**Background**

A start-up surveys power lines, forests and coasts for its customers from places with no runway. It needs an electric observation drone that takes off and lands vertically and cruises on a wing. The first units must reach users within months, and flying them will probably change the outer shape. About 60 a year are planned. It is a middle-priced product: cost matters, but less than usefulness in the air.

**Goals**

- Carry a 2.5 kg payload besides its own steerable zoom camera.
- Fly for 3 h on an average draw of 620 W.
- Cruise at 80 to 100 km/h.
- Let the camera look all round, and from the horizon to straight down.
- Hover with at least 1.3 times the thrust needed at full load.
- Go together in the field with hand tools, with no loose leads to join.

**Constraints**

- The payload bolts on with four M5 screws on 100 by 44 mm, and takes up to 100 W at 44.4 V nominal.
- Span at most 3.3 m, length at most 2.4 m.
- For transport, the largest piece must fit a van floor of 2.2 by 1.2 m.
- Take-off mass at most 35 kg, so that two people can lift it.
- Pull-ups and gusts of 3 g; level touchdowns at three times its weight.
- Outdoor use from -25 to +45 °C, and in light rain.
- One action from outside must cut power to every propeller, while controls and radio stay alive.

The designer's answer:

## What the loads come to

My mass target is 23.1 kg without payload. Adding up the pieces gives about 25.7 kg, plus 1 kg of cable, so I size at 29.2 kg with payload: 286 N. Each of four lift rotors then carries 72 N in hover. The wing must carry 3 × 286 = 860 N.

## Getting off the ground and then flying

| Choice | Option | Result |
|---|---|---|
| Lift | Tilting rotors | Less idle mass in cruise, but pivots and actuators that must not fail in transition |
| | **Four fixed rotors and a pusher** | No moving mounts; each propeller suits one task |
| Energy | Two packs, 1.1 kWh | 1.8 h at 620 W, even with no hover |
| | **Four packs, 2.2 kWh** | Hover margin 1.5 |
| | Six packs | 4.1 kg more; margin falls to 1.3 and hover torque rises to 26% over the motors' lasting rating |
| Skins | Carbon and glass laminate | About 2.6 kg lighter, but moulds and hand lay-up for every change |
| | **Formed sheet on foam cores** | One simple tool per shape; heavier |

Two booms carry the lift rotors at x ±456, y ±605 and hold the tail clear of the pusher. Seen from above, the blades pass 70 mm from the pod and 66 mm behind the wing.

The pusher is the tight spot. At the height of the rear rotors a 508 mm disc would reach x = 233, where their discs begin at 253. That would leave 20 mm sideways, and 14 mm between the discs' nearest points, before blade width and flexing. If the blades touch, the aircraft falls, so the pusher measures 457 mm; it reaches x = 205 and leaves 48 mm sideways and 35 mm at the nearest points, at some cost in cruise draw. Flexing must still be measured.

## Hover: torque against rating

Ideal power per rotor is 72^1.5 / √(2 × 1.225 × 0.245) = 790 W. At an estimated 62% efficiency that is 1.27 kW, or 2.1 N m at 5,700 rpm. The motors give 1.9 N m lasting and 3.2 N m at peak, so hover at full load is for minutes only. Full throttle gives an estimated 107 N each: 4 × 107 / 286 = 1.5.

With an estimated 85% for motor and controller, all four draw about 135 A. Two packs in series and two in parallel make 44.4 V, so each pack gives 67 A.

## A wing that comes apart outside the booms

The wing has about 1.0 m² and a flat-bottomed section. A one-piece wing would be 2.95 m long. I break it at x = 487, just outside the booms, so no motor lead crosses a field joint.

At 3 g an outer panel lifts 266 N at 439 mm from the break: 117 N m. The 30 × 26 mm carbon joiner has a section modulus of 1,155 mm³, hence 101 MPa. The 20 × 18 mm panel spar takes over at the joiner's end with 43 N m over 270 mm³, or 159 MPa. The 34 × 30 mm centre spar takes most, at the pod's bolts: 245 N m over 1,470 mm³, or 167 MPa. All three are modest for carbon tube, which usually bears 400 or more.

A latch plate with two M4 screws locks each panel. The tail slides over the booms with one M4 screw a side. Their plugs mate as the pieces slide home.

A boom is a 30 × 27 mm tube. Full thrust at the first bolt hole makes 107 N × 539 mm = 58 N m, about 100 MPa in what the hole leaves. At the hole's edge, 3 × 64 MPa for the notch makes 190, against about 500 at yield. Aluminium 7075 takes this once, and the 14 mm wire holes cut no fibres; fatigue must still be worked out.

## Control surfaces and camera

The elevator needs most: 470 Pa × 0.043 m² × 0.063 m × an estimated hinge coefficient of 0.3 = 0.38 N m at 100 km/h. The servos give 0.5 N m lasting and 1.1 at peak; arm and horn are both 15 mm long. The surfaces turn on carbon rods in lined bushes.

The camera's tilting head weighs about 0.25 kg. If its balance is 10 mm off, that asks 0.025 N m of a 0.06 N m motor. A slip ring lets it pan without end; tilt runs from 20° up to 90° down. Four rubber isolators carry it.

## Legs for a hard landing

Two bent bars, 52 × 6 mm, carry four feet. They stand at y = -410 and 192 and the balance point lies at about -15, so the rear bow takes 66% of a level landing. At 3 g that is 284 N a foot, 324 mm from the bend at the root: 92 N m, if its saddle gives no help. Across two bolt holes 246 mm³ remain, so 374 MPa against about 500 at yield. If the front bow takes the whole landing, 430 N × 327 mm makes 570 MPa and the bow bends; a 7 mm bar would see 420, but isn't drawn yet.

## Pieces and how 60 a year are made

| Pieces | Material | Process, and what it asks |
|---|---|---|
| Hull, hatch, wing and stabiliser skins | ASA | Formed in hollow tools, routed; open shapes, pod sides leaning 1.5° |
| Deck, bulkheads, trays, most ribs | Birch plywood | Laser-cut; flat, with tabs and slots |
| Fins, control surfaces, tail cone, covers, boom blocks, feet, yoke and camera head | PA12 | Powder printing; openings to let powder out; the head's bearing seat is milled |
| Firewall, controller, latch and gimbal plates | Aluminium 6061-T6 | Laser-cut |
| Motor mounts, tilt stub | Aluminium 6061-T6 | Turned; mounts also milled |
| Booms | Aluminium 7075-T6 | Tube, sawn and drilled |
| Leg bows | Aluminium 7075-T6 | Flat bar bent cold to an inside radius of 36 mm |
| Tip plates | Phenolic laminate | Laser-cut |
| Power and regulator boards | FR4 | Printed circuit boards |
| Cores | XPS foam | Hot wire, routed pockets |

Spars, motors, propellers, controllers, servos, packs, avionics and camera are bought.

## Power and leads

The five motor controllers sit on aluminium plates in the outer skin. Those for the lift motors lie in the centre wing, next to the booms, with heat sinks outside. The leads run inside pod, wing, booms and tail.

A solid-state switch feeds all five propeller motors. A screw-in arming plug under the right wing tip closes its control loop. Avionics and payload have fused feeds from ahead of the switch. On the pod a hand would reach the plug only among the propellers; at the tip it is 0.6 m outside them. Its loop crosses a root plug and the wing joint, where one open contact in flight would stop every propeller, so both need a shake test and doubled contacts, which the model lacks.

## Assembly and service

The pod gets its boards and avionics first, then its deck; tail cone, pusher, legs and camera follow. Ribs and cores are threaded on the spars in turn, and the skins bonded over them. The centre wing bolts to the pod with four M6 screws and each boom to the wing with two. Packs come out through the hatch, which has five pegs and a thumb screw. Each servo comes out on its cover.

## Check against the brief

| Target | Verdict |
|---|---|
| 2.5 kg payload | Met: four M5 points; it moves the balance by about 3 mm |
| 100 W at 44.4 V | Not shown: the 3 A fuse gives 133 W, but at 3.3 V a cell 100 W draws 2.5 A, over the 75% a fuse should carry for long. It must be 4 A |
| 3 h at 620 W | **Missed**: cruise needs an estimated 900 W. (2,220 - 200 for hover - 330 reserve) / 900 = 1.9 h. Laminate would still need about 780 W |
| 80 to 100 km/h | To be tested: at 80 km/h and full load the lift coefficient is 0.92, which leaves a small margin to the stall |
| Camera view | **Missed** in part: pan is endless and tilt runs from 20° up to 90° down, but the legs hide strips of the view astern |
| Hover thrust 1.3 | To be tested: 1.5 estimated, but hover at full load is about 10% over the motors' lasting torque, so its time limit at +45 °C must be worked out, or the motors must grow |
| Field assembly | Met with the packs left in the pod: six screws for panels and tail, whose plugs mate by themselves |
| Span, length | Met: 2.95 m; 2.16 m over the front blades |
| Van floor | Met: 1.98 by 0.98 m with panels and tail off and the lift blades along the booms |
| 35 kg | Met: about 29.2 kg, but over my own target |
| 3 g in flight | To be tested: spars have margin, bonds are unproven |
| 3 g touchdown | To be tested: bows hold on four feet; feet and belly plates are unproven |
| -25 to +45 °C | To be tested: at -25 °C the skins pull about 9 MPa against the carbon spars, and cold packs lose much of their charge and power, so they need warming before take-off |
| Light rain | To be tested: the hatch strip is a lap with little squeeze, and the forward-facing air scoop still needs a baffle |
| One cut-off | To be tested: the arming plug cuts all five motors from outside the propellers, but its loop still needs the shake test and second contacts |
| Middle price, 60 a year | Not costed, nor are first units within months shown; both need suppliers' prices and dates |

The foam cores need their own templates and pocket routing, and the packs sit close to each other and to their plugs. The weight and the short endurance are partly the price of skins that can change quickly, and stay open until you answer.

Is 1.9 h a flight enough for you? Three hours would need a cruise draw of 1,690 / 3 = 563 W, which even laminate skins don't reach. And can you live with the strips that the legs hide, or are folding legs worth their weight?

The open tests, sums and changes and your two answers hold up the release.

design.py (build123d, millimetres) builds the pieces and their assembly, and ends with product, the parts list, where each made piece names the folder of its shop programs. Its other words: bodies: what moves as one, the first standing still; joins: how the copies of a body hold; joints: a tree, each at 0 in the pose drawn; loops: pins that close a linkage; cables: drawn only; order: each copy with the way it comes from, and how far; show: about six seconds of the product at work; yearly: how many are made in a year; spec: the ratings, loads, sizes and flows of such a product; drives: what moves each axis; tools: tool points with their payload; balances: it walks, flies, swims or balances. Part 1 of 5:

FILE: design.py
"""Twin-boom VTOL observation drone: four lift rotors, a pusher, five control surfaces and a pan-tilt camera.

x runs to the left wing tip, y to the tail, z up from the floor; y = 0 lies midway between the lift rotors."""

from functools import cache
from math import atan, cos, degrees, hypot, radians, sin, sqrt, tan

from build123d import *


# ---------------------------------------------------------------- sizes
BOND = 0.18  # epoxy line between a frame and a skin, and between two skins
PLY, PLY_THICK, PLY_HARD = 4, 6, 12
FRAME_T, FRAME_BOSS = 2.5, (6, 6.5)  # printed frames of the covers
CLEAR = {2: 2.4, 2.2: 2.6, 2.5: 2.9, 3: 3.4, 4: 4.5, 5: 5.5, 6: 6.6}  # clearance holes
PILOT = {2.2: 1.7}  # pilot holes of tapping screws
INSERT = {3: (4, 4), 4: (5, 6)}  # heat-set inserts: hole, length

# Pod: y, half width at the shoulder, belly, top, upper chamfer, lower chamfer
BELLY, POD_TOP, POD_HALF, SHOULDER, CHINE = 356, 581, 117, 41, 38
POD_ROWS = [(-772, 19, 401, 484, 9, 11), (-755, 39, 385, 506, 20, 20), (-737, 55, 374, 522, 27, 27), (-698, 78, 362, 543, 34, 33),
            (-650, 95, BELLY, 559, 37, 37), (-600, 105, BELLY, 568, 38, CHINE), (-540, 110, BELLY, 575, 38, CHINE),
            (-470, 113, BELLY, 579, 39, CHINE), (-370, 116, BELLY, POD_TOP, SHOULDER, CHINE), (-280, POD_HALF, BELLY, POD_TOP, SHOULDER, CHINE)]
NOSE, NOSE_Z, HULL_END = -769, 470, 236
POD_WALL, CORNER_R = 1.5, 6  # what is bonded into the hull has round corners
POD_DRAFT = 1.5  # the upright sides lean
HATCH_LIP, HATCH_GAP, HATCH_END, RIM_FLAT = 3.5, 0.2, -88, -470  # the hatch parts just under the shoulder
HULL_RIM = POD_TOP - SHOULDER - HATCH_LIP
INNER_BELLY = BELLY + POD_WALL + BOND
NOSE_FRAME_Y, WING_FRAME_Y, NOSE_FLOOR, LEG_FLOOR = -500, (-86, 122), 385, 392  # bulkheads
BAY_HALF, DECK_OPEN, FRAME_END = 80, 87, 220
DECK_BARS = ((-460, -405), (-150, -110), (206, FRAME_END))  # cross members of the deck
TRAY_Z, SHELF_Z = 372, 462  # undersides of battery and avionics trays
TAB_X, TAB_W = 97.5, 9  # the bulkheads' tabs stand in slots of the deck
PEG_D, PEG_L, PEG_X, FORMER_GAP = 5, 20, 60, 4  # hatch pegs
NOSE_BAR_Y, NOSE_BAR, NOSE_PEG_Z, NOSE_FORMER_T = -690, (12, 12), 494, 3  # the hatch's nose is pegged into a bar
SEAL_T, SEAL_UNDER, SEAL_OVER = 3, 5, 3  # a foam strip laps the hatch's seam from inside
LOCK_Z, LOCK_BLOCK, LOCK_STOP = 524, (30, 12, 26), (19, 16)  # thumb screw on the right side
PITOT_AT, PANEL_HOLE = (-260, 465), 16  # pitot probe on the right side
SCOOP_AT, SCOOP, SCOOP_WALL, SCOOP_HOLE = (-10, 425), (60, 34, 14), 1.5, 24  # cooling air comes in on the right side
DRAINS, DRAIN_D = ((69, 20), (-69, 20)), 4
PAYLOAD_Y, PAYLOAD_PLATE, PAYLOAD_BOLTS, PAYLOAD_HOLE = -47, (130, 72), (100, 44), 13  # hard point in the belly, near the balance point
KEY_HOLE, GUIDE_D = 14, 18  # key hole and guide tube under each wing bolt
CONE_ROWS = [(262, 102, 370, 536, 6, 33), (333, 42, 430, 506, 10, 10)]
CONE_SPIGOT, CONE_FLANGE = 14, 8
FIREWALL_Y, FIREWALL_T, FIREWALL_BOLTS = CONE_ROWS[-1][0], 3, (60, 52)
PACK, PACK_Y, PACK_GAP = (76, 195, 62), -195, 1  # four packs about this station
PACK_HANDLE, PACK_SOCKET, PACK_RAISED = 8, 25, 6  # from a pack's inner end, so that all lie under the hatch
STRAP_W, STRAP_OFFSETS, PACK_PLAY = 25, (-150, -55, 48), 2
STOP_W, KEEPER_T, KEEPER_LIP, KEEPER_GAP, KEEPER_PAD = 130, 2.5, 14, 6, (10, 8)  # the rear packs slide under the keeper's foam pad
RANGER_Y, RANGER_HOLE = -470, 16

# Wing: a flat-bottomed section after Clark Y, in per cent of the chord
WING_Z, WING_LE, ROOT_CHORD, CENTRE_HALF = 537, -141, 400, 487
PANEL_SPAN, TIP_LE, TIP_CHORD, DIHEDRAL, BREAK_GAP = 930, -110, 285, 1, 1
STATIONS = (0, 0.5, 1.25, 2.5, 5, 10, 15, 20, 30, 40, 50, 60, 70, 80, 90, 100)
UPPER = (0, 1.2, 1.95, 2.9, 4.3, 6.1, 7.3, 8.1, 8.8, 8.85, 8.35, 7.4, 6.0, 4.3, 2.3, 0)  # over the chord line
LOWER = (1, 0.68, 0.52, 0.37, 0.2, 0.04, 0)  # share of the nose's height
INCIDENCE, TRAILING = 1.8, 2.6
SKIN, CHIN_RELIEF = 1.0, 0.1  # the ribs stand a little further off the skin under the nose
INNER = SKIN + BOND
BEAD = 6  # a bead of epoxy backs the seam of each leading edge this deep
CORE_WALL = 6  # the foam cores are hollow, with walls and webs this thick
SKIN_END = 900  # the tip rib begins here
SPAR_Y, SPAR_Z, SPAR_D, JOINER_D, JOINER_IN, JOINER_OUT, JOINER_LEAD = -35, 25, 34, 30, 280, 352, 1.5
TIP_SPAR_Y, TIP_SPAR_Z, TIP_SPAR_D = 8, 16, 20
PIN_Y, PIN_Z, PIN_D, PIN_IN, PIN_OUT = 135, 14, 8, 40, 180  # incidence pin
BOLT_X, BOLT_Y, BARREL_Z, BARREL_D, RIB_BORE_Z = 100, (-66, 104), 16, 10, 26  # M6 bolts into the hard ribs
WING_PEG_Y, WING_PEG_UP, WING_PEG_HOLE = -16, 10, 5.3  # two pegs of the deck locate the wing
MID_RIB_X, PANEL_RIB_X = 265, (3, 170, 340, 538, 730)
LEAD_Y, LEAD_Z = 64, 16  # way of the aileron lead
WIRE_Y, WIRE_NOTCH, WIRE_SLOT_X = 19, (55, 14), (-19, 7)  # way of the leads under the hard ribs and down into the booms
ROOT_PLUG_X, ROOT_PLUG_Y, ROOT_SLOT_Y, ROOT_SLOT = (20, 58), 126, 71, (148, 22)  # plugs under the centre wing, and their leads' way into it
PANEL_PLUG = (11, 19)
ESC_AT, ESC_PLATE, ESC_SCREWS, ESC_PITCH, ESC_BELLY_Y = (368, 48), (110, 100, 1.5), (100, 90), 40, 52
ESC, ESC_BAY_Z, HEAT_SINK = (70, 34, 13), 36, (88, 80, 14)
LATCH_Y, LATCH, LATCH_PITCH, LATCH_Z, LATCH_SINK = 29, (56, 14, 3), 36, 41.3, 9
TIP_FOOT, TIP_LEAN, TIP_T = 920.5, 49.5, 2
TIP_PLATE = ((-145, -23), (166, -23), (230, 86), (-82, 86))
TIP_SCREWS = ((-65, 14), (35, 14), (72, 12))
AILERON_CHORD, AILERON_R, FLAP_GAP, COVE = 75, 10, 1.2, 7
END_GAP = 3.4  # at the outer end of ailerons and elevators, which grow in the heat more than the spars
HINGE_BUSH, HINGE_BUSH_L, HINGE_BUSH_OUT, RUNNING = {3: 4.5, 5: 7}, 5, 0.4, 0.03  # plain bushes by rod, and the play in them and on the clevis pins
AILERON_X = (PANEL_RIB_X[3] + PLY / 2, SKIN_END)
AILERON_HORN_X, ROD_D = 605, 3
ARMING_AT = (860, 36)  # arming plug under the right panel, well outside the propellers

# Servo, cover and linkage, about the servo's shaft
ARM, LINK, CLEVIS_PIN = 15, 64, 2
SERVO_X, SERVO_Y, SERVO_T, SERVO_LUGS = (5, 40.5), (-23, 7), 10, ((22, -26.5), (22, 10.5))  # 10 mm wing servo
COVER_AT, COVER, COVER_SCREWS, COVER_DEPTH, COVER_T = (18, -8), (60, 58), (52, 50), 10, SKIN + 0.1
BLISTER = (12, -22, 14, 19.5)  # width, nose, tail, height

# Booms and drives
BOOM_X, BOOM_Z, BOOM_D, BOOM_WALL = 456, 510, 30, 1.5
ROTOR_Y, MOTOR_D, MOTOR_Z, MOTOR_H = 605, 68, 528, 35
MOTOR_PCD, PROP_PCD, SHAFT_D, WIRE_HOLE = 40, 15, 8, 14
LEAD_WINDOW_R, LEAD_WINDOW, MOUNT_HOLE, WIRE_HOLE_OFF = 11.5, (13, 6), 26, 6.5  # the phases leave by a window in the motor's base
MOUNT_H, SADDLE_H, MOUNT_FLOOR, MOUNT_WEB, MOUNT_BEVEL = 35, 15, 4, 16.3, 9
BLOCK_SLEEVE, SADDLE_SLEEVE = (8, 6.2), (6, 4.2)  # spacers that keep the bolts from crushing the boom
MOUNT_BORE, POCKET_D, POCKET_R = BOOM_D + 0.2, 58, 4.2
BOOM_Y = (-ROTOR_Y - 25, 1090)  # both ends
BOOM_WIRES_Y = (WIRE_Y - 19, WIRE_Y + 19)
BLOCK_W, BLOCK_UNDER, BLOCK_Y, BLOCK_RAKE, BLOCK_R = 44, 22, (-112, 150), 30, 12
# Blades: radius, chord, pitch angle, thickness, height over the hub's seat
LIFT_BLADE = [(8, 22, 0, 5.6, 3.4), (22, 24, 4, 5, 3.8), (38, 31, 11, 4.6, 4.6), (70, 51, 20, 4.4, 3.4), (105, 57, 17, 4, 3.4), (150, 50, 13, 3.4, 4.6),
              (200, 37, 10, 2.6, 6), (245, 23, 8, 1.9, 7), (270, 13, 7, 1.4, 7.4), (279.5, 6, 7, 1, 7.5)]
PUSH_BLADE = [(9, 25, 20, 13, 9), (25, 28, 32, 11, 9), (50, 35, 34, 8, 9), (85, 42, 27, 6, 9), (128, 40, 21, 4.6, 9), (175, 30, 15, 3.2, 9),
              (211, 19, 13, 2, 9), (228.5, 9, 12, 1.2, 9)]
LIFT_HUB, PUSH_HUB = (28, 7), (34, 18)
PUSHER_Z, PUSHER_D, PUSHER_PCD, PUSHER_ANGLE = 468, 63, 30, 32
PUSHER_L = 68

# Tail: NACA 0010, in per cent of the chord
TAIL_CHORD, TAIL_LE, FIN_LEAN, FIN_SWEEP, STAB_Z, STAB_HALF = 225, 996, 16.5, 9, 815, 345
TAIL_HALF = (0, 1.02, 1.58, 2.18, 2.96, 3.9, 4.46, 4.78, 5.0, 4.84, 4.41, 3.8, 3.08, 2.25, 1.33, 0.32)
TAIL_WALL, TAIL_SPAR_U, TAIL_SPAR_D, TAIL_LEAD_U, TAIL_SPIGOT = 1.2, 45, 12, 92, 14
SLEEVE_D, SLEEVE_Y, SLEEVE_LOCK_Y = 38, (948, 1224), 1050
RUDDER_U, RUDDER_R, RUDDER_S, RUDDER_HORN_S, FIN_RIB_S = 180, 5, (21.5, 301), 140, (75, 190, 255)
ELEVATOR_U, ELEVATOR_R, ELEVATOR_ROD, ELEVATOR_HORN_X = 162, 6.5, 5, -18
DRIVE_PIN_U, DRIVE_PIN = ELEVATOR_U + 24, (4, 38)  # ties the elevator's halves together
STAB_SKIN_U, STAB_WEB_U, STAB_MID, STAB_RIB_X, STAB_SLOT = ELEVATOR_U - 5.5, ELEVATOR_U - 10, 36, 190, (60, 9)
BUSH_L, ROUND_PLUG, ROUND_SOCKET = 50, 13, 16
FIN_HEIGHT = (STAB_Z - BOOM_Z) / cos(radians(FIN_LEAN))
FIN_RISE = Vector(0, tan(radians(FIN_SWEEP)), 1)  # one millimetre of height, in the fin's own plane
STAB_LE = TAIL_LE + FIN_RISE.Y * FIN_HEIGHT

# Legs: the outer face of half a bow, from the middle to the toe
LEG_Y, LEG_W, LEG_TOP = (-410, 192), 52, 352
LEG_T, LEG_R = 6, 36  # the knees are rounded to six thicknesses, which 7075-T6 takes cold
LEG_ROOT, LEG_KNEE, LEG_SPLAY, TOE_RISE, TOE_L, TOE_T, HEEL_R = 50, (214, 289), 29.5, 24, 36, 3, 2
FOOT_SEAT, FOOT_BACK = 14, (44, 2.5)  # heel and toe are a shoe that is bonded to the bar's end and inner face
LEG_BOLTS, LEG_PLATE, LEG_PLATE_OFF, TEE_NUT_D = (56, 28), (130, 96), 19, 6.4
LEG_SADDLE_HALF = 104

# Gimbal
PAN_Y, TILT_Z, YOKE_TOP, YOKE_BRIDGE = -587, 277, 345, 16
PAN_POSE, TILT_POSE, TILT_RANGE = 23, 13, (-20, 90)
YOKE_HALF, YOKE_GAP, YOKE_W, YOKE_WEB, CAP_D = 48, 37, 56, 4.5, 36
STOP_R, STOP_PIN, STOP_REBATE, OVERRUN = 20, (5, 2.4), 2.2, 3  # the tilt stop, a few degrees past each end of the range
HEAD, HEAD_R, HEAD_WALL, HEAD_SPLIT, LENS_D = (72, 80, 86), 20, 2, 24, 50
PAN_MOTOR, TILT_MOTOR, PAN_PCD, TILT_PCD, TILT_ROTOR_PCD, TILT_LEAD_HOLE = (40, 20), (35, 15), 27, 22, 14, 14.7
ISOLATOR, ISOLATOR_PITCH, GIMBAL_HOLE, GIMBAL_PLATE_T = (12, 15), 80, 52, 2
CAMERA, CAMERA_REAR, CAMERA_SCREWS, HEAD_SCREWS = (32, 58, 42), 30, ((0, -10), (0, 10)), ((-27, 21), (27, -21))
GIMBAL_Z = INNER_BELLY + PLY + ISOLATOR[1]  # underside of the gimbal plate

# Boards: size, hole pitch, station
POWER_BOARD, POWER_HOLES, POWER_Y = (140, 76), (130, 66), 172
REG_BOARD, REG_HOLES, REG_Y = (156, 96), (146, 86), 66
BOARD_T, BOARD_R, SPACER_H = 2, 4, 8
POWER_PLUS, POWER_MINUS, POWER_PUSHER, POWER_OUTLET = (-56, -22), ((-16.5, -22), (16.5, -22)), ((-42, -24), (-31, -24)), (0, -24)  # wire pads
POWER_LIFT_X, POWER_LIFT_Y, POWER_FEED, POWER_PAYLOAD = 56, (-9, 1.5, 12, 22.5), (9, -11), (31, -24)
POWER_PLUS_HOLE, POWER_MINUS_HOLE, POWER_FEED_HOLE = 6.8, 4.8, 3.75
POWER_SWITCH = (-26, -13)  # pad of the battery switch's minus lead
REG_PLUGS = {"supply": (0, 39), "left wing": (70, -14), "right wing": (-70, -14), "autopilot": (0, -41), "radio": (56, -41), "transponder": (-56, -41),
             "gimbal": (36, -41), "sensor": (-56, 41), "pusher": (56, 41)}

# Avionics: size, place on the tray
AUTOPILOT, AUTOPILOT_AT, PAD_T = (44, 76, 24), (0, -52), 3
RADIO, RADIO_AT, TRANSPONDER, TRANSPONDER_AT = (46, 76, 20), (56, -52), (40, 56, 12), (-56, -52)
AERIAL, AERIAL_AT, GNSS, GNSS_Y, CONTROLLER, CONTROLLER_Y = (18, 120, 3), (-130, 465), (50, 50, 16), -432, (44, 24, 8), PAN_Y + 32
GNSS_HOLE_X, GNSS_HOLE = -45, 12
SENSOR_AT, SWITCH, SWITCH_AT, TRUNK_Z, ARMING_L, IMU = (POWER_PLUS[0], 110), (60, 48, 28), (-38, 64), 445, 16, (14, 14, 3)
FAN, FAN_OFF = (40, 40, 10), -6  # on the radio's fins

# Plugs: length, width and height of the body, length of the nose
PACK_PLUG, ROOT_PLUG, DRIVE_PLUG, BAY_PLUG, SERVO_PLUG = (13, 30, 16, 5), (26, 30, 14, 10), (11, 26, 10, 8), (14, 19, 11, 7), (1.8, 9, 6, 8)
SERVO_SOCKET_Y, PLUG_GRIP = -6, 0.03

X, Y, Z = Vector(1, 0, 0), Vector(0, 1, 0), Vector(0, 0, 1)
FOOT = (Align.CENTER, Align.CENTER, Align.MIN)
CUT = Mode.SUBTRACT


# ---------------------------------------------------------------- features and places
def boss(d, start, end, mode=Mode.ADD):
    """A round boss between two points."""
    way = Vector(end) - Vector(start)
    add(Solid.make_cylinder(d / 2, way.length, Plane(start, z_dir=way)), mode=mode)


def bore(d, start, end):
    """A round hole between two points."""
    boss(d, start, end, CUT)


def block(x, y, z, mode=Mode.ADD):
    """A block between the limits x, y and z."""
    add(Solid.make_box(*(max(k) - min(k) for k in (x, y, z)), Plane((min(x), min(y), min(z)))), mode=mode)


def about(size, middle=0.0):
    return middle - size / 2, middle + size / 2


def grid(pitch, middle=(0, 0)):
    return [(x, y) for x in about(pitch[0], middle[0]) for y in about(pitch[1], middle[1])]


def circle_of(d, count, start=0):
    return [(d / 2 * cos(radians(start + 360 * k / count)), d / 2 * sin(radians(start + 360 * k / count))) for k in range(count)]


def both_sides(half):
    """A symmetric outline from its +x half."""
    return [*half, *((-x, y) for x, y in reversed(half))]


def outline(points):
    return Face(Wire.make_polygon(points))


def station(y):
    """The plane across the pod at y; its own x and y are the aircraft's x and z."""
    return Plane.XZ.offset(-y)


def at(point, z_dir=Z, x_dir=None):
    return Location(Plane(origin=point, x_dir=x_dir, z_dir=z_dir))


def across(place, flip="x"):
    """The place on the right side, for a piece that is mirrored or symmetric in its own x (or y, or z)."""
    plane = Plane(place)
    origin, x, z = (Vector(-v.X, v.Y, v.Z) for v in (plane.origin, plane.x_dir, plane.z_dir))
    return at(origin, -z if flip == "z" else z, -x if flip == "x" else x)


def pair(*places, flip="x"):
    """Places on the left side, then those on the right."""
    return [*places, *(across(place, flip) for place in places)]


def mirrored(part):
    with BuildPart() as twin:
        add(part)
        mirror(about=Plane.YZ, mode=Mode.REPLACE)
    return twin.part


DOWN = Rot(180, 0, 0)
WING = Pos(0, 0, WING_Z)
PANEL = Pos(CENTRE_HALF + BREAK_GAP, 0, WING_Z) * Rot(0, -DIHEDRAL, 0)
BOOM = Pos(BOOM_X, 0, BOOM_Z)
FIN = Pos(BOOM_X, TAIL_LE, BOOM_Z) * Rot(0, -FIN_LEAN, 0)
STAB = Pos(0, STAB_LE, STAB_Z)
YOKE = Pos(0, PAN_Y, TILT_Z) * Rot(0, 0, PAN_POSE)
TILT = YOKE * Rot(TILT_POSE, 0, 0)
PUSHER = at((0, FIREWALL_Y + FIREWALL_T, PUSHER_Z), Y, X)


# ---------------------------------------------------------------- sculpted bodies
def pod_row(y):
    """The pod's sizes at y, on curves that pass through the rows and never overshoot them."""
    rows = POD_ROWS
    if y >= rows[-1][0]:
        return rows[-1][1:]
    rates = [[(v - u) / (b[0] - a[0]) for u, v in zip(a, b)] for a, b in zip(rows, rows[1:])]
    slopes = [[1.2 * r for r in rates[0]], *([2 * p * q / (p + q) if p * q > 0 else 0 for p, q in zip(a, b)] for a, b in zip(rates, rates[1:])), [0] * 6]
    k = max([0, *(i for i, row in enumerate(rows) if row[0] <= y)])
    h = rows[k + 1][0] - rows[k][0]
    t = (y - rows[k][0]) / h
    return [(1 + 2 * t) * (1 - t) ** 2 * a + t * (1 - t) ** 2 * h * p + t * t * (3 - 2 * t) * b + t * t * (t - 1) * h * q
            for a, b, p, q in zip(rows[k], rows[k + 1], slopes[k], slopes[k + 1])][1:]


def pod_half(y, inset, hatch, limit):
    """Corners of the +x half of the hull's or hatch's section, inset from the skin, with the side carried on to the height limit."""
    lean = tan(radians(POD_DRAFT))
    way = 1 if hatch else -1

    def facets(s):  # flat, chamfer and side, each as its distance along an outward normal
        half, belly, top, upper, lower = pod_row(s)
        shoulder = top - upper
        chine = half - (shoulder - belly - lower) * lean
        return (top, half + shoulder, half + lean * shoulder) if hatch else (-belly, chine - belly - lower, half - lean * shoulder)

    flat, bevel, side = (d - inset * hypot(norm, b - a) for d, a, b, norm in zip(facets(y), facets(y - 0.5), facets(y + 0.5), (1, sqrt(2), 1)))
    corner = (bevel - side) / (1 - lean)
    return [(bevel - flat, way * flat), (bevel - corner, way * corner), (side - lean * way * limit, limit)]


@cache
def pod_body(inset, hatch, limit, end):
    """The solid that the hull (or hatch) is laid round, from the nose to y = end."""
    first, last, count = POD_ROWS[0][0], POD_ROWS[-1][0], 40
    stations = [first + (last - first) * (k / count) ** 1.7 for k in range(count + 1)]
    wires = [station(y) * Wire.make_polygon(both_sides(pod_half(y, inset, hatch, limit))) for y in stations]
    lean = tan(radians(POD_DRAFT)) * (-1 if hatch else 1)
    with BuildPart() as body:
        add(Solid.make_loft(wires))
        extrude(Face(wires[-1]), end - last, dir=Y)
        split(bisect_by=Plane((0, NOSE + inset, NOSE_Z), z_dir=(0, 1, lean)))
    return body.part


def rim_curve():
    """The line, in y and z, where hatch and hull part at the nose."""
    stations = (-776, -755, -737, -698, -650, -600, -540, RIM_FLAT)
    return Edge.make_spline([(y, pod_row(y)[2] - pod_row(y)[3] - HATCH_LIP) for y in stations], [Vector(1, 0.55), X])


def over_rim():
    """Side view of all that lies above the hull's rim."""
    curve = rim_curve()
    return Face(Wire([curve, *Wire.make_polygon([curve @ 1, (HULL_END + 20, HULL_RIM), (HULL_END + 20, POD_TOP + 20), ((curve @ 0).X, POD_TOP + 20), curve @ 0], close=False).edges()]))


def wall_place(y, z):
    """A place on the outside of the hull's right side, with z pointing out."""
    lean = radians(POD_DRAFT)
    return at((-pod_half(y, 0, False, z)[2][0], y, z), (-cos(lean), 0, -sin(lean)), Y)


def foil_curve(points, first, last, inset):
    """An aerofoil's contour from the nose aft, in a sketch's plane; first and last are its end directions."""
    steps = [sqrt(s) for s in STATIONS[:len(points)]]
    points = [Vector(p) for p in points]
    turn = Z if first.Y > 0 else -Z
    for _ in range(2 if inset else 1):
        speed = [(points[1] - points[0]).length / steps[1], (points[-1] - points[-2]).length / (steps[-1] - steps[-2])]
        curve = Edge.make_spline(points, [first.normalized() * speed[0] * 0.95, last.normalized() * speed[1] * 1.05], parameters=steps, scale=False)
        points = [p + curve.tangent_at(p).cross(turn) * inset for p in points]
    return curve


def chain(curve, *points):
    """A curve and the straight edges that carry on from its end."""
    corners = [curve @ 1, *points]
    return [curve, *(Edge.make_line(a, b) for a, b in zip(corners, corners[1:]))]


def wing_chord(x):
    """Leading edge and chord at x on an outer panel; the centre wing is as x = 0."""
    return WING_LE + (TIP_LE - WING_LE) * x / PANEL_SPAN, ROOT_CHORD + (TIP_CHORD - ROOT_CHORD) * x / PANEL_SPAN


def wing_half(x, upper, inset=0.0, count=len(STATIONS)):
    """Edges of the wing's upper or lower contour at x, from the chord line at the nose to the tail."""
    le, chord = wing_chord(x)
    slope = tan(radians(INCIDENCE))
    nose, normal = TRAILING / 2 + chord * slope, Vector(slope, 1)
    tail = Vector(le + chord - inset, TRAILING / 2 + inset * slope)
    if upper:
        points = [(le + chord * s / 100, nose + chord * (h - s * slope) / 100 + TRAILING * s / 200) for s, h in zip(STATIONS, UPPER)]
        points[-1] = (le + chord + slope * TRAILING / 2, TRAILING)
        curve = foil_curve(points[:count], normal, Vector(1, -0.26 if count == len(STATIONS) else -0.24), inset)
        return chain(curve, tail) if count == len(STATIONS) else [curve]
    curve = foil_curve([(le + chord * s / 100, nose * h) for s, h in zip(STATIONS, LOWER)], -normal, X, inset)
    return chain(curve, tail - normal * (tail.Y - inset), tail) if count == len(STATIONS) else [curve]


def wing_section(x, inset=0.0):
    """The whole section at x, or what is left inside the skins as far as 90% of the chord."""
    if not inset:
        top, bottom = wing_half(x, True)[0], wing_half(x, False)
        return Wire([top, Edge.make_line(top @ 1, bottom[1] @ 1), *bottom[:2]])
    top, bottom = (wing_half(x, upper, inset, len(STATIONS) - 1)[0] for upper in (True, False))
    bottom = Pos(0, CHIN_RELIEF) * bottom
    flat = Vector((bottom @ 1).X + 10, inset)
    return Wire([*chain(top, ((top @ 1).X, inset), flat, bottom @ 1), bottom.trim(0.02, 1), Edge.make_line(bottom @ 0.02, top @ 0)])


@cache
def roof_points(x):
    top = wing_half(x, True, INNER)[0]
    return [top @ (k / 80) for k in range(81)]


def wing_roof(x, y):
    """Height of the room under the upper skin."""
    a, b = next((a, b) for a, b in zip(roof_points(x), roof_points(x)[1:]) if b.X >= y)
    return a.Y + (b.Y - a.Y) * (y - a.X) / (b.X - a.X)


def wing_body(start, end, inset=0.0):
    return Solid.make_loft([Plane.YZ.offset(x) * wing_section(x, inset) for x in (start, end)], True)


def skin_section(x, upper):
    outer, inner = wing_half(x, upper), wing_half(x, upper, SKIN)
    return Wire([*outer, Edge.make_line(outer[-1] @ 1, inner[-1] @ 1), *inner, Edge.make_line(inner[0] @ 0, outer[0] @ 0)])


def chord_plane(tapered):
    """The plane in which upper and lower skin meet."""
    slope = tan(radians(INCIDENCE))
    sweep = (sum(wing_chord(0)) - sum(wing_chord(PANEL_SPAN))) / PANEL_SPAN * tapered
    return Plane((0, 0, TRAILING / 2 + sum(wing_chord(0)) * slope), (1, 0, -sweep * slope), (sweep * slope, slope, 1))


def tail_half(inset=0.0):
    return foil_curve([(TAIL_CHORD * s / 100, TAIL_CHORD * h / 100) for s, h in zip(STATIONS, TAIL_HALF)], Y, Vector(1, -0.105), inset)


def tail_section(inset=0.0, end=None):
    """The section of fins and stabiliser, inset from the skin and cut off at end."""
    top = tail_half(inset)
    if end:
        top = top.split(Plane.YZ.offset(end), Keep.BOTTOM)
    under = top.mirror(Plane.XZ)
    return Face(Wire([top, Edge.make_line(top @ 1, under @ 1), under]))


def flap_section(radius, chord, drop, edge, crown=0.0):
    """A control surface about its hinge: a round nose, and flanks that run to an edge lying drop under the hinge."""
    ends = [Vector(chord, -drop + way * edge / 2) for way in (1, -1)]
    turns = [degrees(atan(p.Y / p.X)) + way * (90 - degrees(atan(radius / sqrt(p.length ** 2 - radius ** 2)))) for p, way in zip(ends, (1, -1))]
    top, bottom = (Vector(radius, 0).rotate(Axis.Z, turn) for turn in turns)
    back = Edge.make_three_point_arc(ends[0], (ends[0] + top) / 2 + Y * crown, top) if crown else Edge.make_line(ends[0], top)
    return Face(Wire([*chain(Edge.make_three_point_arc(top, (-radius, 0), bottom), ends[1], ends[0]), back]))


def blade(rows):
    """One blade along +X that turns anticlockwise about Z and pulls along +Z."""
    wires = []
    for radius, chord, angle, thick, height in rows:
        contour = [(-0.62, 0.06), (-0.3, 0.36), (0.1, 0.55), (0.32, 0.32), (0.38, 0), (0.32, -0.28), (0.1, -0.4), (-0.3, -0.26), (-0.62, -0.1)]
        curve = Edge.make_spline([(chord * u, thick * v) for u, v in contour], parameters=[0, 3, 6, 8, 9, 10, 12, 15, 18])
        wires.append(Plane.YZ.offset(radius) * Pos(0, height) * Rot(0, 0, angle) * Wire(chain(curve, curve @ 0)))
    return Solid.make_loft(wires)


# ---------------------------------------------------------------- pod
def lower_corners(y, top):
    """The hull's inside at y, less the bond line, up to the height top."""
    return pod_half(y, POD_WALL + BOND, False, top)


def hatch_tail():
    """Plan of the hatch's rear edge, where it runs up over the wing's nose: +x half, from outside in."""
    return [(POD_HALF + 8, WING_LE - 2), (101, WING_LE - 2), (92, -133), (83, -114), (74, HATCH_END)]


def behind_hatch():
    edge = both_sides(hatch_tail())
    with BuildSketch() as plan:
        Polygon(*edge, (edge[-1][0], HATCH_END + 30), (edge[0][0], HATCH_END + 30), align=None)
        fillet([v for v in plan.vertices() if abs(v.X) < POD_HALF], 5)
    return plan.sketch


LEG_BOLT_POINTS = [point for y in LEG_Y for point in grid(LEG_BOLTS, (0, y))]
ISOLATOR_POINTS = grid((ISOLATOR_PITCH, ISOLATOR_PITCH), (0, PAN_Y))
WING_BOLT_POINTS = [(way * BOLT_X, y) for way in (1, -1) for y in BOLT_Y]
WING_PEG_POINTS = [(way * BOLT_X, WING_PEG_Y) for way in (1, -1)]
PAYLOAD_POINTS = grid(PAYLOAD_BOLTS, (0, PAYLOAD_Y))
BULKHEAD_ROWS = [(NOSE_FRAME_Y, PLY), *((y, PLY_THICK) for y in (LEG_Y[0], *WING_FRAME_Y, PACK_Y))]
FORMER_Y = [bar[0] - FORMER_GAP - PLY / 2 for bar in DECK_BARS[:2]]
LOCK_Y = FORMER_Y[1] - PLY / 2 - 2.7  # the thumb screw stands in front of the rear former, and keeps the pegs under the deck
DECK_Z = WING_Z - PLY_THICK
PEG_Z = DECK_Z - PEG_D / 2 - 0.3
LOCK_END = -POD_WALL - BOND - LOCK_BLOCK[2]
ESC_WINDOW = (ESC_PLATE[0] + 1, ESC_PLATE[1] + 1, 5.5)
BELLY_HOLES = [([*LEG_BOLT_POINTS, *PAYLOAD_POINTS], CLEAR[5]), (ISOLATOR_POINTS, CLEAR[3]), (DRAINS, DRAIN_D), ([(0, PAYLOAD_Y)], PAYLOAD_HOLE)]
WALL_HOLES = [((LOCK_Y, LOCK_Z), CLEAR[4]), (PITOT_AT, PANEL_HOLE), (SCOOP_AT, SCOOP_HOLE)]


def make_hull():
    with BuildPart() as hull:
        add(pod_body(0, False, HULL_RIM + 8, HULL_END))
        add(pod_body(POD_WALL, False, HULL_RIM + 12, HULL_END + 5), mode=CUT)
        extrude(Plane.YZ.offset(-POD_HALF - 10) * over_rim(), 2 * POD_HALF + 20, dir=X, mode=CUT)
        with BuildSketch(Plane.XY.offset(BELLY - 1)):  # openings of the belly
            with Locations((0, PAN_Y)):
                Circle(GIMBAL_HOLE / 2)
            with Locations((0, RANGER_Y)):
                Circle(RANGER_HOLE / 2)
            with Locations((0, ESC_BELLY_Y)):
                RectangleRounded(*ESC_WINDOW)
            with Locations(*WING_BOLT_POINTS):
                Circle(KEY_HOLE / 2)
            for points, d in BELLY_HOLES:
                with Locations(*points):
                    Circle(d / 2)
        extrude(amount=CHINE, mode=CUT)
        for point, d in WALL_HOLES:
            with Locations(wall_place(*point)):
                Cylinder(d / 2, 8, mode=CUT)
    return hull.part


def make_hatch():
    with BuildPart() as hatch:
        add(pod_body(0, True, NOSE_Z - 12, HATCH_END + 10))
        add(pod_body(POD_WALL, True, NOSE_Z - 16, HATCH_END + 15), mode=CUT)
        extrude(Plane.YZ.offset(-POD_HALF - 10) * Pos(0, HATCH_GAP) * over_rim(), 2 * POD_HALF + 20, dir=X, mode=Mode.INTERSECT)
        extrude(Plane.XY.offset(NOSE_Z) * behind_hatch(), POD_TOP - NOSE_Z + 5, dir=Z, mode=CUT)
    return hatch.part


def make_hatch_former(y):
    crown, shoulder, _ = pod_half(y - PLY / 2, POD_WALL + BOND, True, WING_Z)
    foot = WING_Z + 0.3
    corner = [(sum(shoulder) - foot - 7, z) for z in (foot + 7, foot)]  # cut back for the seal
    with BuildPart() as former:
        with BuildSketch() as blank:
            Polygon(*both_sides([(DECK_OPEN - 3, PEG_Z - 8), (DECK_OPEN - 0.5, PEG_Z - 4), (DECK_OPEN - 0.5, foot), *corner[::-1], crown]), align=None)
            fillet([v for v in blank.vertices() if v.Y > foot + 1], CORNER_R / 2)
            with Locations((0, (foot + crown[1]) / 2 - 3)):
                SlotOverall(140, 24, mode=CUT)
            with Locations((PEG_X, PEG_Z), (-PEG_X, PEG_Z)):
                Circle(PEG_D / 2 + 0.05, mode=CUT)
        extrude(amount=PLY)
    return former.part


def make_nose_former():
    rear, foot = NOSE_BAR_Y - FORMER_GAP, NOSE_PEG_Z + 20
    with BuildPart() as former:
        with BuildSketch(station(rear)):
            Polygon(*both_sides([(8, NOSE_PEG_Z - 7), (24, foot), (POD_HALF, foot), (POD_HALF, POD_TOP)]), align=None)
            with Locations((30, foot + 14), (-30, foot + 14)):
                SlotOverall(36, 14, mode=CUT)
        extrude(amount=NOSE_FORMER_T)
        add(pod_body(POD_WALL + BOND, True, NOSE_Z - 12, HATCH_END), mode=Mode.INTERSECT)
        boss(PEG_D + 5, (0, rear, NOSE_PEG_Z), (0, rear - NOSE_FORMER_T - 4, NOSE_PEG_Z))
        bore(PEG_D + 0.2, (0, rear, NOSE_PEG_Z), (0, rear - NOSE_FORMER_T, NOSE_PEG_Z))
    return former.part


def make_nose_bar():
    y, z = (NOSE_BAR_Y, NOSE_BAR_Y + NOSE_BAR[0]), about(NOSE_BAR[1], NOSE_PEG_Z)
    with BuildPart() as bar:
        with BuildSketch(station(y[1])):
            Polygon(*both_sides([(10, z[0] - 5), (POD_HALF, z[0] + 4), (POD_HALF, z[1])]), align=None)
        extrude(amount=NOSE_BAR[0])
        add(pod_body(POD_WALL + BOND, False, HULL_RIM, HULL_END), mode=Mode.INTERSECT)
        bore(PEG_D + 0.4, (0, y[0], NOSE_PEG_Z), (0, y[1], NOSE_PEG_Z))
        add(Solid.make_cone(PEG_D / 2 + 1.7, PEG_D / 2 + 0.2, 1.5, Plane((0, y[0], NOSE_PEG_Z), z_dir=Y)), mode=CUT)
    return bar.part


def make_hatch_seal():  # on the hull's wall round the nose, then on the deck
    with BuildPart() as seal:
        add(pod_body(POD_WALL, False, HULL_RIM + 12, HULL_END + 5))
        add(pod_body(POD_WALL + SEAL_T, False, HULL_RIM + 16, HULL_END + 10), mode=CUT)
        for height, mode in ((-SEAL_UNDER, Mode.INTERSECT), (SEAL_OVER, CUT)):
            extrude(Plane.YZ.offset(-POD_HALF - 10) * Pos(0, height) * over_rim(), 2 * POD_HALF + 20, dir=X, mode=mode)
        block(about(3 * POD_HALF), (NOSE_FRAME_Y - PLY, HULL_END + 20), (BELLY, WING_Z), CUT)
        block(about(3 * POD_HALF), (WING_LE - 3, HULL_END + 20), (BELLY, POD_TOP), CUT)
    return seal.part


def make_lock_stop():  # stands in the thumb screw's way until the hatch is slid home
    with BuildPart() as stop:
        with BuildSketch():
            Rectangle(*LOCK_STOP)
        extrude(amount=PLY_HARD)
    return stop.part


def make_bolt_guide():  # leads a wing bolt and its key from the chine up to the deck
    (x, z), _, _ = lower_corners(0, DECK_Z)
    chine = Plane((x - BOLT_X, 0, z), z_dir=(-1, 0, 1))
    with BuildPart() as guide:
        boss(GUIDE_D + 5, (0, 0, BELLY), (0, 0, DECK_Z))  # flange
        split(bisect_by=chine.offset(1.5), keep=Keep.BOTTOM)
        boss(GUIDE_D, (0, 0, BELLY), (0, 0, DECK_Z - BOND))
        split(bisect_by=chine)
        bore(KEY_HOLE, (0, 0, BELLY), (0, 0, DECK_Z))
    return guide.part


def make_air_scoop():  # x runs aft and z out of the wall
    length, width, height = SCOOP
    with BuildPart() as scoop:
        with BuildSketch(Plane.XY.offset(BOND)):
            RectangleRounded(length + 8, width + 10, 5)
        extrude(amount=1.2)
        for wall, mode in ((0, Mode.ADD), (SCOOP_WALL, CUT)):
            with BuildSketch(Plane.XZ):
                floor = 0 if wall else BOND
                Polygon((-length / 2 - 4 * wall, floor), (length / 2 - 2 * wall, floor), (4 - wall / 2, height - wall), (-length / 2 - 4 * wall, height - wall), align=None)
            extrude(amount=width / 2 - wall, both=True, mode=mode)
    return scoop.part


def make_payload_plate():
    with BuildPart() as plate:
        with BuildSketch():
            RectangleRounded(PAYLOAD_PLATE[0], PAYLOAD_PLATE[1] - 2 * BOND, 4)
            Circle(PAYLOAD_HOLE / 2, mode=CUT)
            with Locations(*grid(PAYLOAD_BOLTS)):
                Circle(TEE_NUT_D / 2, mode=CUT)
        extrude(amount=PLY_THICK)
    return plate.part


def make_lock_block():
    with BuildPart() as lock:
        block(about(LOCK_BLOCK[0]), about(LOCK_BLOCK[1]), (LOCK_END, -POD_WALL - BOND))
        bore(CLEAR[4], (0, 0, 0), (0, 0, LOCK_END))
        bore(INSERT[4][0], (0, 0, LOCK_END), (0, 0, LOCK_END + INSERT[4][1] + 1))
    return lock.part


def make_bulkhead(y, thickness, floor, shelf):
    """A U that stands in the hull; its beam reaches up to the height floor."""
    belly, chine, top = lower_corners(y - thickness / 2, DECK_Z - BOND)
    post = [(DECK_OPEN - 1, top[1]), (DECK_OPEN - 1, SHELF_Z), (BAY_HALF, SHELF_Z)] if shelf else [(DECK_OPEN, top[1]), (DECK_OPEN, floor + 60)]
    beam = [(BAY_HALF, floor)] if shelf else [(BAY_HALF - 24, floor)]
    with BuildPart() as bulkhead:
        with BuildSketch() as blank:
            Polygon(*both_sides([belly, chine, top, *post, *beam]), align=None)
            fillet([v for v in blank.vertices() if v.Y < chine[1] + 0.01 and abs(v.X) > belly[0] - 0.01 and min(abs(v.Y - belly[1]), abs(v.Y - chine[1])) < 0.01], CORNER_R)
            with Locations((TAB_X, DECK_Z), (-TAB_X, DECK_Z)):
                Rectangle(TAB_W, 2 * PLY_THICK - 1)
            if y > NOSE_FRAME_Y:  # cable ways
                with Locations(*[(way * x, z) for x, z in ((BOLT_X - 1, 492), (BOLT_X - 3, 425))[:1 + shelf] for way in (1, -1)]):
                    SlotOverall(48, 14 + 2 * shelf, rotation=90, mode=CUT)
            if y == LEG_Y[0]:
                with Locations((0, INNER_BELLY)):
                    Rectangle(LEG_PLATE[0] + 1, 2 * (PLY_THICK + BOND), mode=CUT)
        extrude(amount=thickness)
    return bulkhead.part


def make_deck():
    front = NOSE_FRAME_Y - PLY / 2
    edge = [(lower_corners(y, DECK_Z)[2][0], y) for y in (front, -470, -440, -405, -370, -325, POD_ROWS[-1][0], FRAME_END)]
    with BuildPart() as deck:
        with BuildSketch():
            Polygon(*both_sides(edge), align=None)
            for start, end in zip((front - 20, *(bar[1] for bar in DECK_BARS)), (bar[0] for bar in DECK_BARS)):
                with Locations((0, (start + end) / 2)):
                    RectangleRounded(2 * DECK_OPEN, end - start, 3, mode=CUT)
            with Locations(*WING_BOLT_POINTS):
                Circle(CLEAR[6] / 2, mode=CUT)
            with Locations(*WING_PEG_POINTS):
                Circle(PEG_D / 2 + 0.05, mode=CUT)
            for y, thickness in BULKHEAD_ROWS:
                with Locations((TAB_X, y), (-TAB_X, y)):
                    Rectangle(TAB_W + 0.3, thickness + 0.3, mode=CUT)
            with Locations((GNSS_HOLE_X, GNSS_Y)):
                Circle(GNSS_HOLE / 2, mode=CUT)
        extrude(amount=PLY_THICK)
    return deck.part


TRAY_FRONT = LEG_Y[0] + PLY_THICK / 2 + BOND
PACK_POINTS = grid((PACK[0] + PACK_GAP, PACK[1] + PACK_GAP), (0, PACK_Y))
PACKS_HALF = PACK[0] + PACK_GAP / 2
BAY_Y = about(2 * PACK[1] + PACK_GAP + 2 * PACK_PLAY, PACK_Y)


def make_battery_tray():
    with BuildPart() as tray:
        with BuildSketch():
            with Locations((0, (TRAY_FRONT + FRAME_END) / 2)):
                Rectangle(2 * BAY_HALF - 0.6, FRAME_END - TRAY_FRONT)
            with Locations(*[(way * BAY_HALF, PACK_Y + offset) for way in (1, -1) for offset in STRAP_OFFSETS]):
                Rectangle(2 * (BAY_HALF - PACKS_HALF), STRAP_W + 2, mode=CUT)
            with Locations(*PACK_POINTS):
                SlotOverall(PACK[1] - 50, 44, rotation=90, mode=CUT)
            with Locations((0, ESC_BELLY_Y + 17)):
                RectangleRounded(136, 88, 8, mode=CUT)
            with Locations(*grid(POWER_HOLES, (0, POWER_Y))):
                Circle(CLEAR[3] / 2, mode=CUT)
        extrude(amount=PLY)
    return tray.part


def make_battery_stop():
    with BuildPart() as stop:
        with BuildSketch():
            RectangleRounded(STOP_W, PLY_HARD, 2)
        extrude(amount=PLY_HARD)
    return stop.part


def make_battery_keeper():  # holds the rear packs down where no hand reaches a strap
    roof, heel = PACK[2] + KEEPER_GAP, KEEPER_T + KEEPER_LIP
    with BuildPart() as keeper:
        with BuildSketch(Plane.YZ):
            Polygon((0, 0), (heel, 0), (heel, KEEPER_T), (KEEPER_T, KEEPER_T), (KEEPER_T, roof + KEEPER_T), (-KEEPER_LIP, roof + KEEPER_T),
                    (-KEEPER_LIP, roof + 1.5), (-KEEPER_PAD[0], roof), (0, roof), align=None)
        extrude(amount=STOP_W / 2, both=True)
        with BuildSketch(*[Plane.YZ.offset(x) for x in (0, *about(STOP_W - KEEPER_T))]):
            Polygon((KEEPER_T, KEEPER_T), (heel, KEEPER_T), (KEEPER_T, roof), align=None)
        extrude(amount=KEEPER_T / 2, both=True)
        with BuildSketch(Plane.XZ):
            with Locations((0, roof / 2)), GridLocations(STOP_W / 2, 0, 2, 1):
                RectangleRounded(STOP_W / 2 - 28, roof - 24, 12)
        extrude(amount=KEEPER_T, both=True, mode=CUT)
    return keeper.part


SHELF_Y = (WING_FRAME_Y[0] - 8, WING_FRAME_Y[1] + 8)


def make_avionics_tray():
    with BuildPart() as tray:
        with BuildSketch():
            with Locations((0, sum(SHELF_Y) / 2)):
                RectangleRounded(2 * DECK_OPEN - 3, SHELF_Y[1] - SHELF_Y[0], 4)
            with Locations((30, REG_Y)):
                RectangleRounded(60, 66, 12, mode=CUT)
            with Locations(*grid(REG_HOLES, (0, REG_Y))):
                Circle(CLEAR[3] / 2, mode=CUT)
        extrude(amount=PLY)
    return tray.part


def make_leg_plate():
    with BuildPart() as plate:
        with BuildSketch():
            with Locations((0, LEG_PLATE_OFF)):
                RectangleRounded(*LEG_PLATE, 6)
            with Locations((0, 44)):
                SlotOverall(90, 22, mode=CUT)
            with Locations(*grid(LEG_BOLTS)):
                Circle(TEE_NUT_D / 2, mode=CUT)
        extrude(amount=PLY_THICK)
    return plate.part


def make_gimbal_floor():
    with BuildPart() as floor:
        with BuildSketch():
            RectangleRounded(ISOLATOR_PITCH + 24, ISOLATOR_PITCH + 24, 12)
            Circle(GIMBAL_HOLE / 2 + 1, mode=CUT)
            with GridLocations(ISOLATOR_PITCH, ISOLATOR_PITCH, 2, 2):
                Circle(CLEAR[3] / 2, mode=CUT)
        extrude(amount=PLY)
    return floor.part


def make_wing_fillet():  # closes the gap under the wing's nose
    curl = wing_half(0, False, -0.3)[0].split(Plane.XZ.offset(-1), Keep.BOTTOM).split(Plane.YZ.offset(WING_LE + 1), Keep.TOP)
    nose, tail = sorted((curl @ 0, curl @ 1), key=lambda p: p.X)
    with BuildPart() as wedge:
        with BuildSketch(Plane.YZ):
            add(Face(Wire([curl, *Wire.make_polygon([tail, (tail.X, BOND), (nose.X, BOND), nose], close=False).edges()])))
        extrude(amount=9, both=True)
    return wedge.part


def cone_wire(y, half, belly, top, upper, lower, inset=0.0):
    upper, lower = max(upper - 0.6 * inset, 1), lower - 0.6 * inset
    half, belly, top = half - inset, belly + inset, top - inset
    return station(y) * Wire.make_polygon(both_sides([(half - lower, belly), (half, belly + lower), (half, top - upper), (half - upper, top)]))


def cone_mouth(y, inset):
    belly, chine, side = pod_half(y, inset, False, HULL_RIM - 2 - inset)
    return station(y) * Wire.make_polygon(both_sides([belly, chine, side, (side[0] - 1.5, side[1] + 1.5)]))

def make_tail_cone():
    seat, mid, end = HULL_END + 0.1, *CONE_ROWS
    spigot = POD_WALL + BOND
    with BuildPart() as cone:
        add(Solid.make_loft([cone_mouth(seat, 0), cone_wire(*mid), cone_wire(*end)], True))
        mouth = Face(cone_mouth(seat, spigot))
        extrude(mouth.fillet_2d(CORNER_R, mouth.vertices().sort_by(Axis.Z)[:4]), CONE_SPIGOT, dir=-Y)
        with BuildSketch(Plane.YZ):  # fairing behind the wing
            Polygon((280, 526), (305, 523), (FIREWALL_Y - 4, 506.5), (300, 516), align=None)
        extrude(amount=14, both=True)
        flange = [(u + (v - u) * (1 - CONE_FLANGE / (end[0] - mid[0]))) for u, v in zip(mid, end)]
        add(Solid.make_loft([cone_mouth(seat - CONE_SPIGOT - 1, spigot + POD_WALL), cone_mouth(seat + 1, spigot + POD_WALL),
                             cone_wire(*mid, inset=1.9), cone_wire(*flange, inset=1.9)], True), mode=CUT)
        with BuildSketch(station(FIREWALL_Y)):
            with Locations((0, PUSHER_Z)):
                RectangleRounded(46, 60, 8)
        extrude(amount=CONE_FLANGE + 1, mode=CUT)
        for x, z in grid(FIREWALL_BOLTS, (0, PUSHER_Z)):
            bore(INSERT[4][0], (x, FIREWALL_Y, z), (x, FIREWALL_Y - CONE_FLANGE - 1, z))
        with BuildSketch(Plane.XY.offset(BELLY)):  # cooling air leaves here
            with Locations((0, 295)), GridLocations(14, 0, 5, 1):
                SlotOverall(40, 6, rotation=90)
        extrude(amount=70, mode=CUT)
    return cone.part


FIREWALL_WIRES, FIREWALL_SLOT = (0, 22), (22, 9)


def make_firewall():
    _, half, belly, top, upper, _ = CONE_ROWS[-1]
    with BuildPart() as firewall:
        with BuildSketch():
            RectangleRounded(2 * half - 2, top - belly - 2, upper + 4)
            Circle(6, mode=CUT)
            with Locations(FIREWALL_WIRES):
                SlotOverall(*FIREWALL_SLOT, mode=CUT)
            with Locations(*circle_of(PUSHER_PCD, 4, 45), *grid(FIREWALL_BOLTS)):
                Circle(CLEAR[4] / 2, mode=CUT)
        extrude(amount=FIREWALL_T)
    return firewall.part


def make_esc_plate():
    with BuildPart() as plate:
        with BuildSketch():
            RectangleRounded(*ESC_PLATE[:2], 5)
            with Locations(*grid(ESC_SCREWS)):
                Circle(CLEAR[2.2] / 2, mode=CUT)
        extrude(amount=-ESC_PLATE[2])
    return plate.part


def make_frame(outside, opening, screws):
    """Bonded inside a skin; a cover is screwed to its four bosses."""
    with BuildPart() as frame:
        with BuildSketch():
            RectangleRounded(*outside, 8)
            RectangleRounded(*opening, 8, mode=CUT)
        extrude(amount=FRAME_T)
        with Locations(*grid(screws)):
            Cylinder(FRAME_BOSS[0] / 2, FRAME_BOSS[1], align=FOOT)
            Hole(PILOT[2.2] / 2)
    return frame.part


def make_esc_frame():
    return make_frame((ESC_PLATE[0] + 16, ESC_PLATE[1] + 16), (ESC_PLATE[0] - 16, ESC_PLATE[1] - 18), ESC_SCREWS)


# ---------------------------------------------------------------- legs
LEG_DROOP = degrees(atan((LEG_TOP - LEG_KNEE[1]) / (LEG_KNEE[0] - LEG_ROOT)))


LEG_UP, TOE_WAY = Y.rotate(Axis.Z, LEG_SPLAY), -X.rotate(Axis.Z, -TOE_RISE)  # from the heel, seen from the front
HEEL_Z = HEEL_R * (1 - (LEG_UP + TOE_WAY).Y / LEG_UP.cross(TOE_WAY).Z)  # the rounded heel touches the floor
HEEL = Vector(LEG_KNEE) + LEG_UP * ((HEEL_Z - LEG_KNEE[1]) / LEG_UP.Y)


def leg_line():
    """Corners of the bow's outer face, from the root to its end in the foot."""
    return [Vector(LEG_ROOT, LEG_TOP), Vector(LEG_KNEE), HEEL + LEG_UP * FOOT_SEAT]


def make_foot():
    inward, over = Z.cross(LEG_UP), TOE_WAY.cross(Z)
    seat, back = LEG_T + BOND, LEG_T + BOND + FOOT_BACK[1]
    crotch = (TOE_T - back * inward.dot(over)) / LEG_UP.dot(over)
    ankle = [(crotch, back), (FOOT_BACK[0] - 3, back), (FOOT_BACK[0], seat + 1), (FOOT_BACK[0], seat), (FOOT_SEAT - BOND, seat), (FOOT_SEAT - BOND, 0)]
    with BuildPart() as foot:
        with BuildSketch(Plane.XZ) as section:
            Polygon(HEEL, HEEL + TOE_WAY * TOE_L, HEEL + TOE_WAY * TOE_L + over * TOE_T, *(HEEL + LEG_UP * u + inward * v for u, v in ankle), align=None)
            fillet(section.vertices().sort_by(Axis.Y)[0], HEEL_R)
        extrude(amount=LEG_W / 2, both=True)
    return foot.part


def make_leg_bow():
    outer = leg_line()
    inward = [-Y, *((b - a).normalized().cross(Z) for a, b in zip(outer, outer[1:]))]
    inner = [p + (a + b) * (LEG_T / (1 + a.dot(b))) for p, a, b in zip(outer, inward, inward[1:] + inward[-1:])]
    with BuildPart() as bow:
        with BuildSketch(Plane.XZ):
            with BuildLine():
                for corners, radius in ((outer, LEG_R + LEG_T), (inner, LEG_R)):
                    FilletPolyline(*both_sides([(p.X, p.Y) for p in corners[::-1]]), radius=radius)
                for way in (1, -1):
                    Line(*[(way * p.X, p.Y) for p in (outer[-1], inner[-1])])
            make_face()
        extrude(amount=LEG_W / 2, both=True)
        with Locations(*[(x, y, LEG_TOP) for x, y in grid(LEG_BOLTS)]):
            Hole(CLEAR[5] / 2, LEG_T + 1)
    return bow.part


def make_leg_pad():
    with BuildPart() as pad:
        with BuildSketch():
            RectangleRounded(2 * LEG_ROOT - 6, LEG_W, 4)
            with Locations(*grid(LEG_BOLTS)):
                Circle(CLEAR[5] / 2, mode=CUT)
        extrude(amount=BELLY - LEG_TOP)
    return pad.part


def make_leg_saddle():
    slope = tan(radians(LEG_DROOP))
    top = BELLY - LEG_TOP
    seat = [(LEG_ROOT + 1, 0), (LEG_SADDLE_HALF, (LEG_ROOT + 1 - LEG_SADDLE_HALF) * slope)]
    with BuildPart() as saddle:
        with BuildSketch(Plane.XZ):
            Polygon(*both_sides([(LEG_ROOT, -8), (LEG_SADDLE_HALF - 22, -17), (LEG_SADDLE_HALF - 20, seat[1][1] + 1), (LEG_SADDLE_HALF, seat[1][1] + 1), (LEG_SADDLE_HALF, top)]), align=None)
        extrude(amount=LEG_W / 2 + 3.5, both=True)
        with BuildSketch(Plane.XZ):  # the bow lies in this channel
            Polygon(*both_sides([(LEG_SADDLE_HALF + 5, -40), (LEG_SADDLE_HALF + 5, seat[1][1] - 5 * slope), seat[0]]), align=None)
        extrude(amount=LEG_W / 2 + 0.3, both=True, mode=CUT)
        with BuildSketch(Plane.XY.offset(top)):
            with Locations((LEG_SADDLE_HALF - 13, 0), (13 - LEG_SADDLE_HALF, 0)):
                RectangleRounded(20, LEG_W - 4, 3)
        extrude(amount=-30, mode=CUT)
        with Locations(*[(x, y, top) for x, y in grid(LEG_BOLTS)]):
            Hole(CLEAR[5] / 2)
    return saddle.part


# ---------------------------------------------------------------- servo covers, shared by wing and tail
COVER_POINTS = grid(COVER_SCREWS, COVER_AT)
COVER_INSIDE, COVER_OPENING = COVER_T - COVER_DEPTH, (COVER[0] - 11, COVER[1] - 11)


def servo_opening():
    with BuildSketch() as opening:
        with Locations(COVER_AT):
            RectangleRounded(*COVER_OPENING, 8)
    return opening.sketch


def cover_outline(play=0.0):
    with BuildSketch() as edge:
        with Locations(COVER_AT):
            RectangleRounded(COVER[0] + 2 * play, COVER[1] + 2 * play, 4 + play)
    return edge.sketch


def make_servo_cover():
    width, nose, tail, height = BLISTER
    with BuildPart() as cover:
        extrude(Plane.XY.offset(-COVER_DEPTH) * cover_outline(), COVER_T)
        with BuildSketch(Plane.YZ):
            Polygon((nose, -COVER_DEPTH), (nose + 10, -height), (tail, -height), (tail, -COVER_DEPTH), align=None)
        extrude(amount=width / 2, both=True)
        with BuildSketch(Plane.YZ):  # room for arm and clevis
            Polygon((nose + 8, COVER_INSIDE + 1), (nose + 8, -15), (nose + 11, COVER_T - height), (tail + 1, COVER_T - height), (tail + 1, -COVER_DEPTH - 0.1),
                    (tail - 3, -COVER_DEPTH - 0.1), (tail - 3, COVER_INSIDE + 1), align=None)
        extrude(amount=width / 2 - 1.8, both=True, mode=CUT)
        bore(3.8, (-width, 0, -ARM), (width, 0, -ARM))  # the clevis pin goes in here
        lugs_x, lugs_y = SERVO_LUGS[0][0], [y for _, y in SERVO_LUGS]
        for x in about(18, lugs_x):  # the servo's cradle: ribs under its case, a wall under each lug
            block(about(2, x), lugs_y, (COVER_INSIDE, -SERVO_T / 2 - 0.5))
        block(SERVO_X, about(2, COVER_AT[1]), (COVER_INSIDE, -SERVO_T / 2 - 0.5))
        for x, y in SERVO_LUGS:
            block(about(20, x), about(5.6, y), (COVER_INSIDE, -1))
            bore(PILOT[2.2], (x, y, 0), (x, y, COVER_INSIDE + 1))
        for x, y in COVER_POINTS:
            bore(CLEAR[2.2], (x, y, -COVER_DEPTH - 1), (x, y, COVER_INSIDE + 1))
    return cover.part


def make_servo_frame():
    return make_frame((COVER[0] + 12, COVER[1] + 12), COVER_OPENING, COVER_SCREWS)
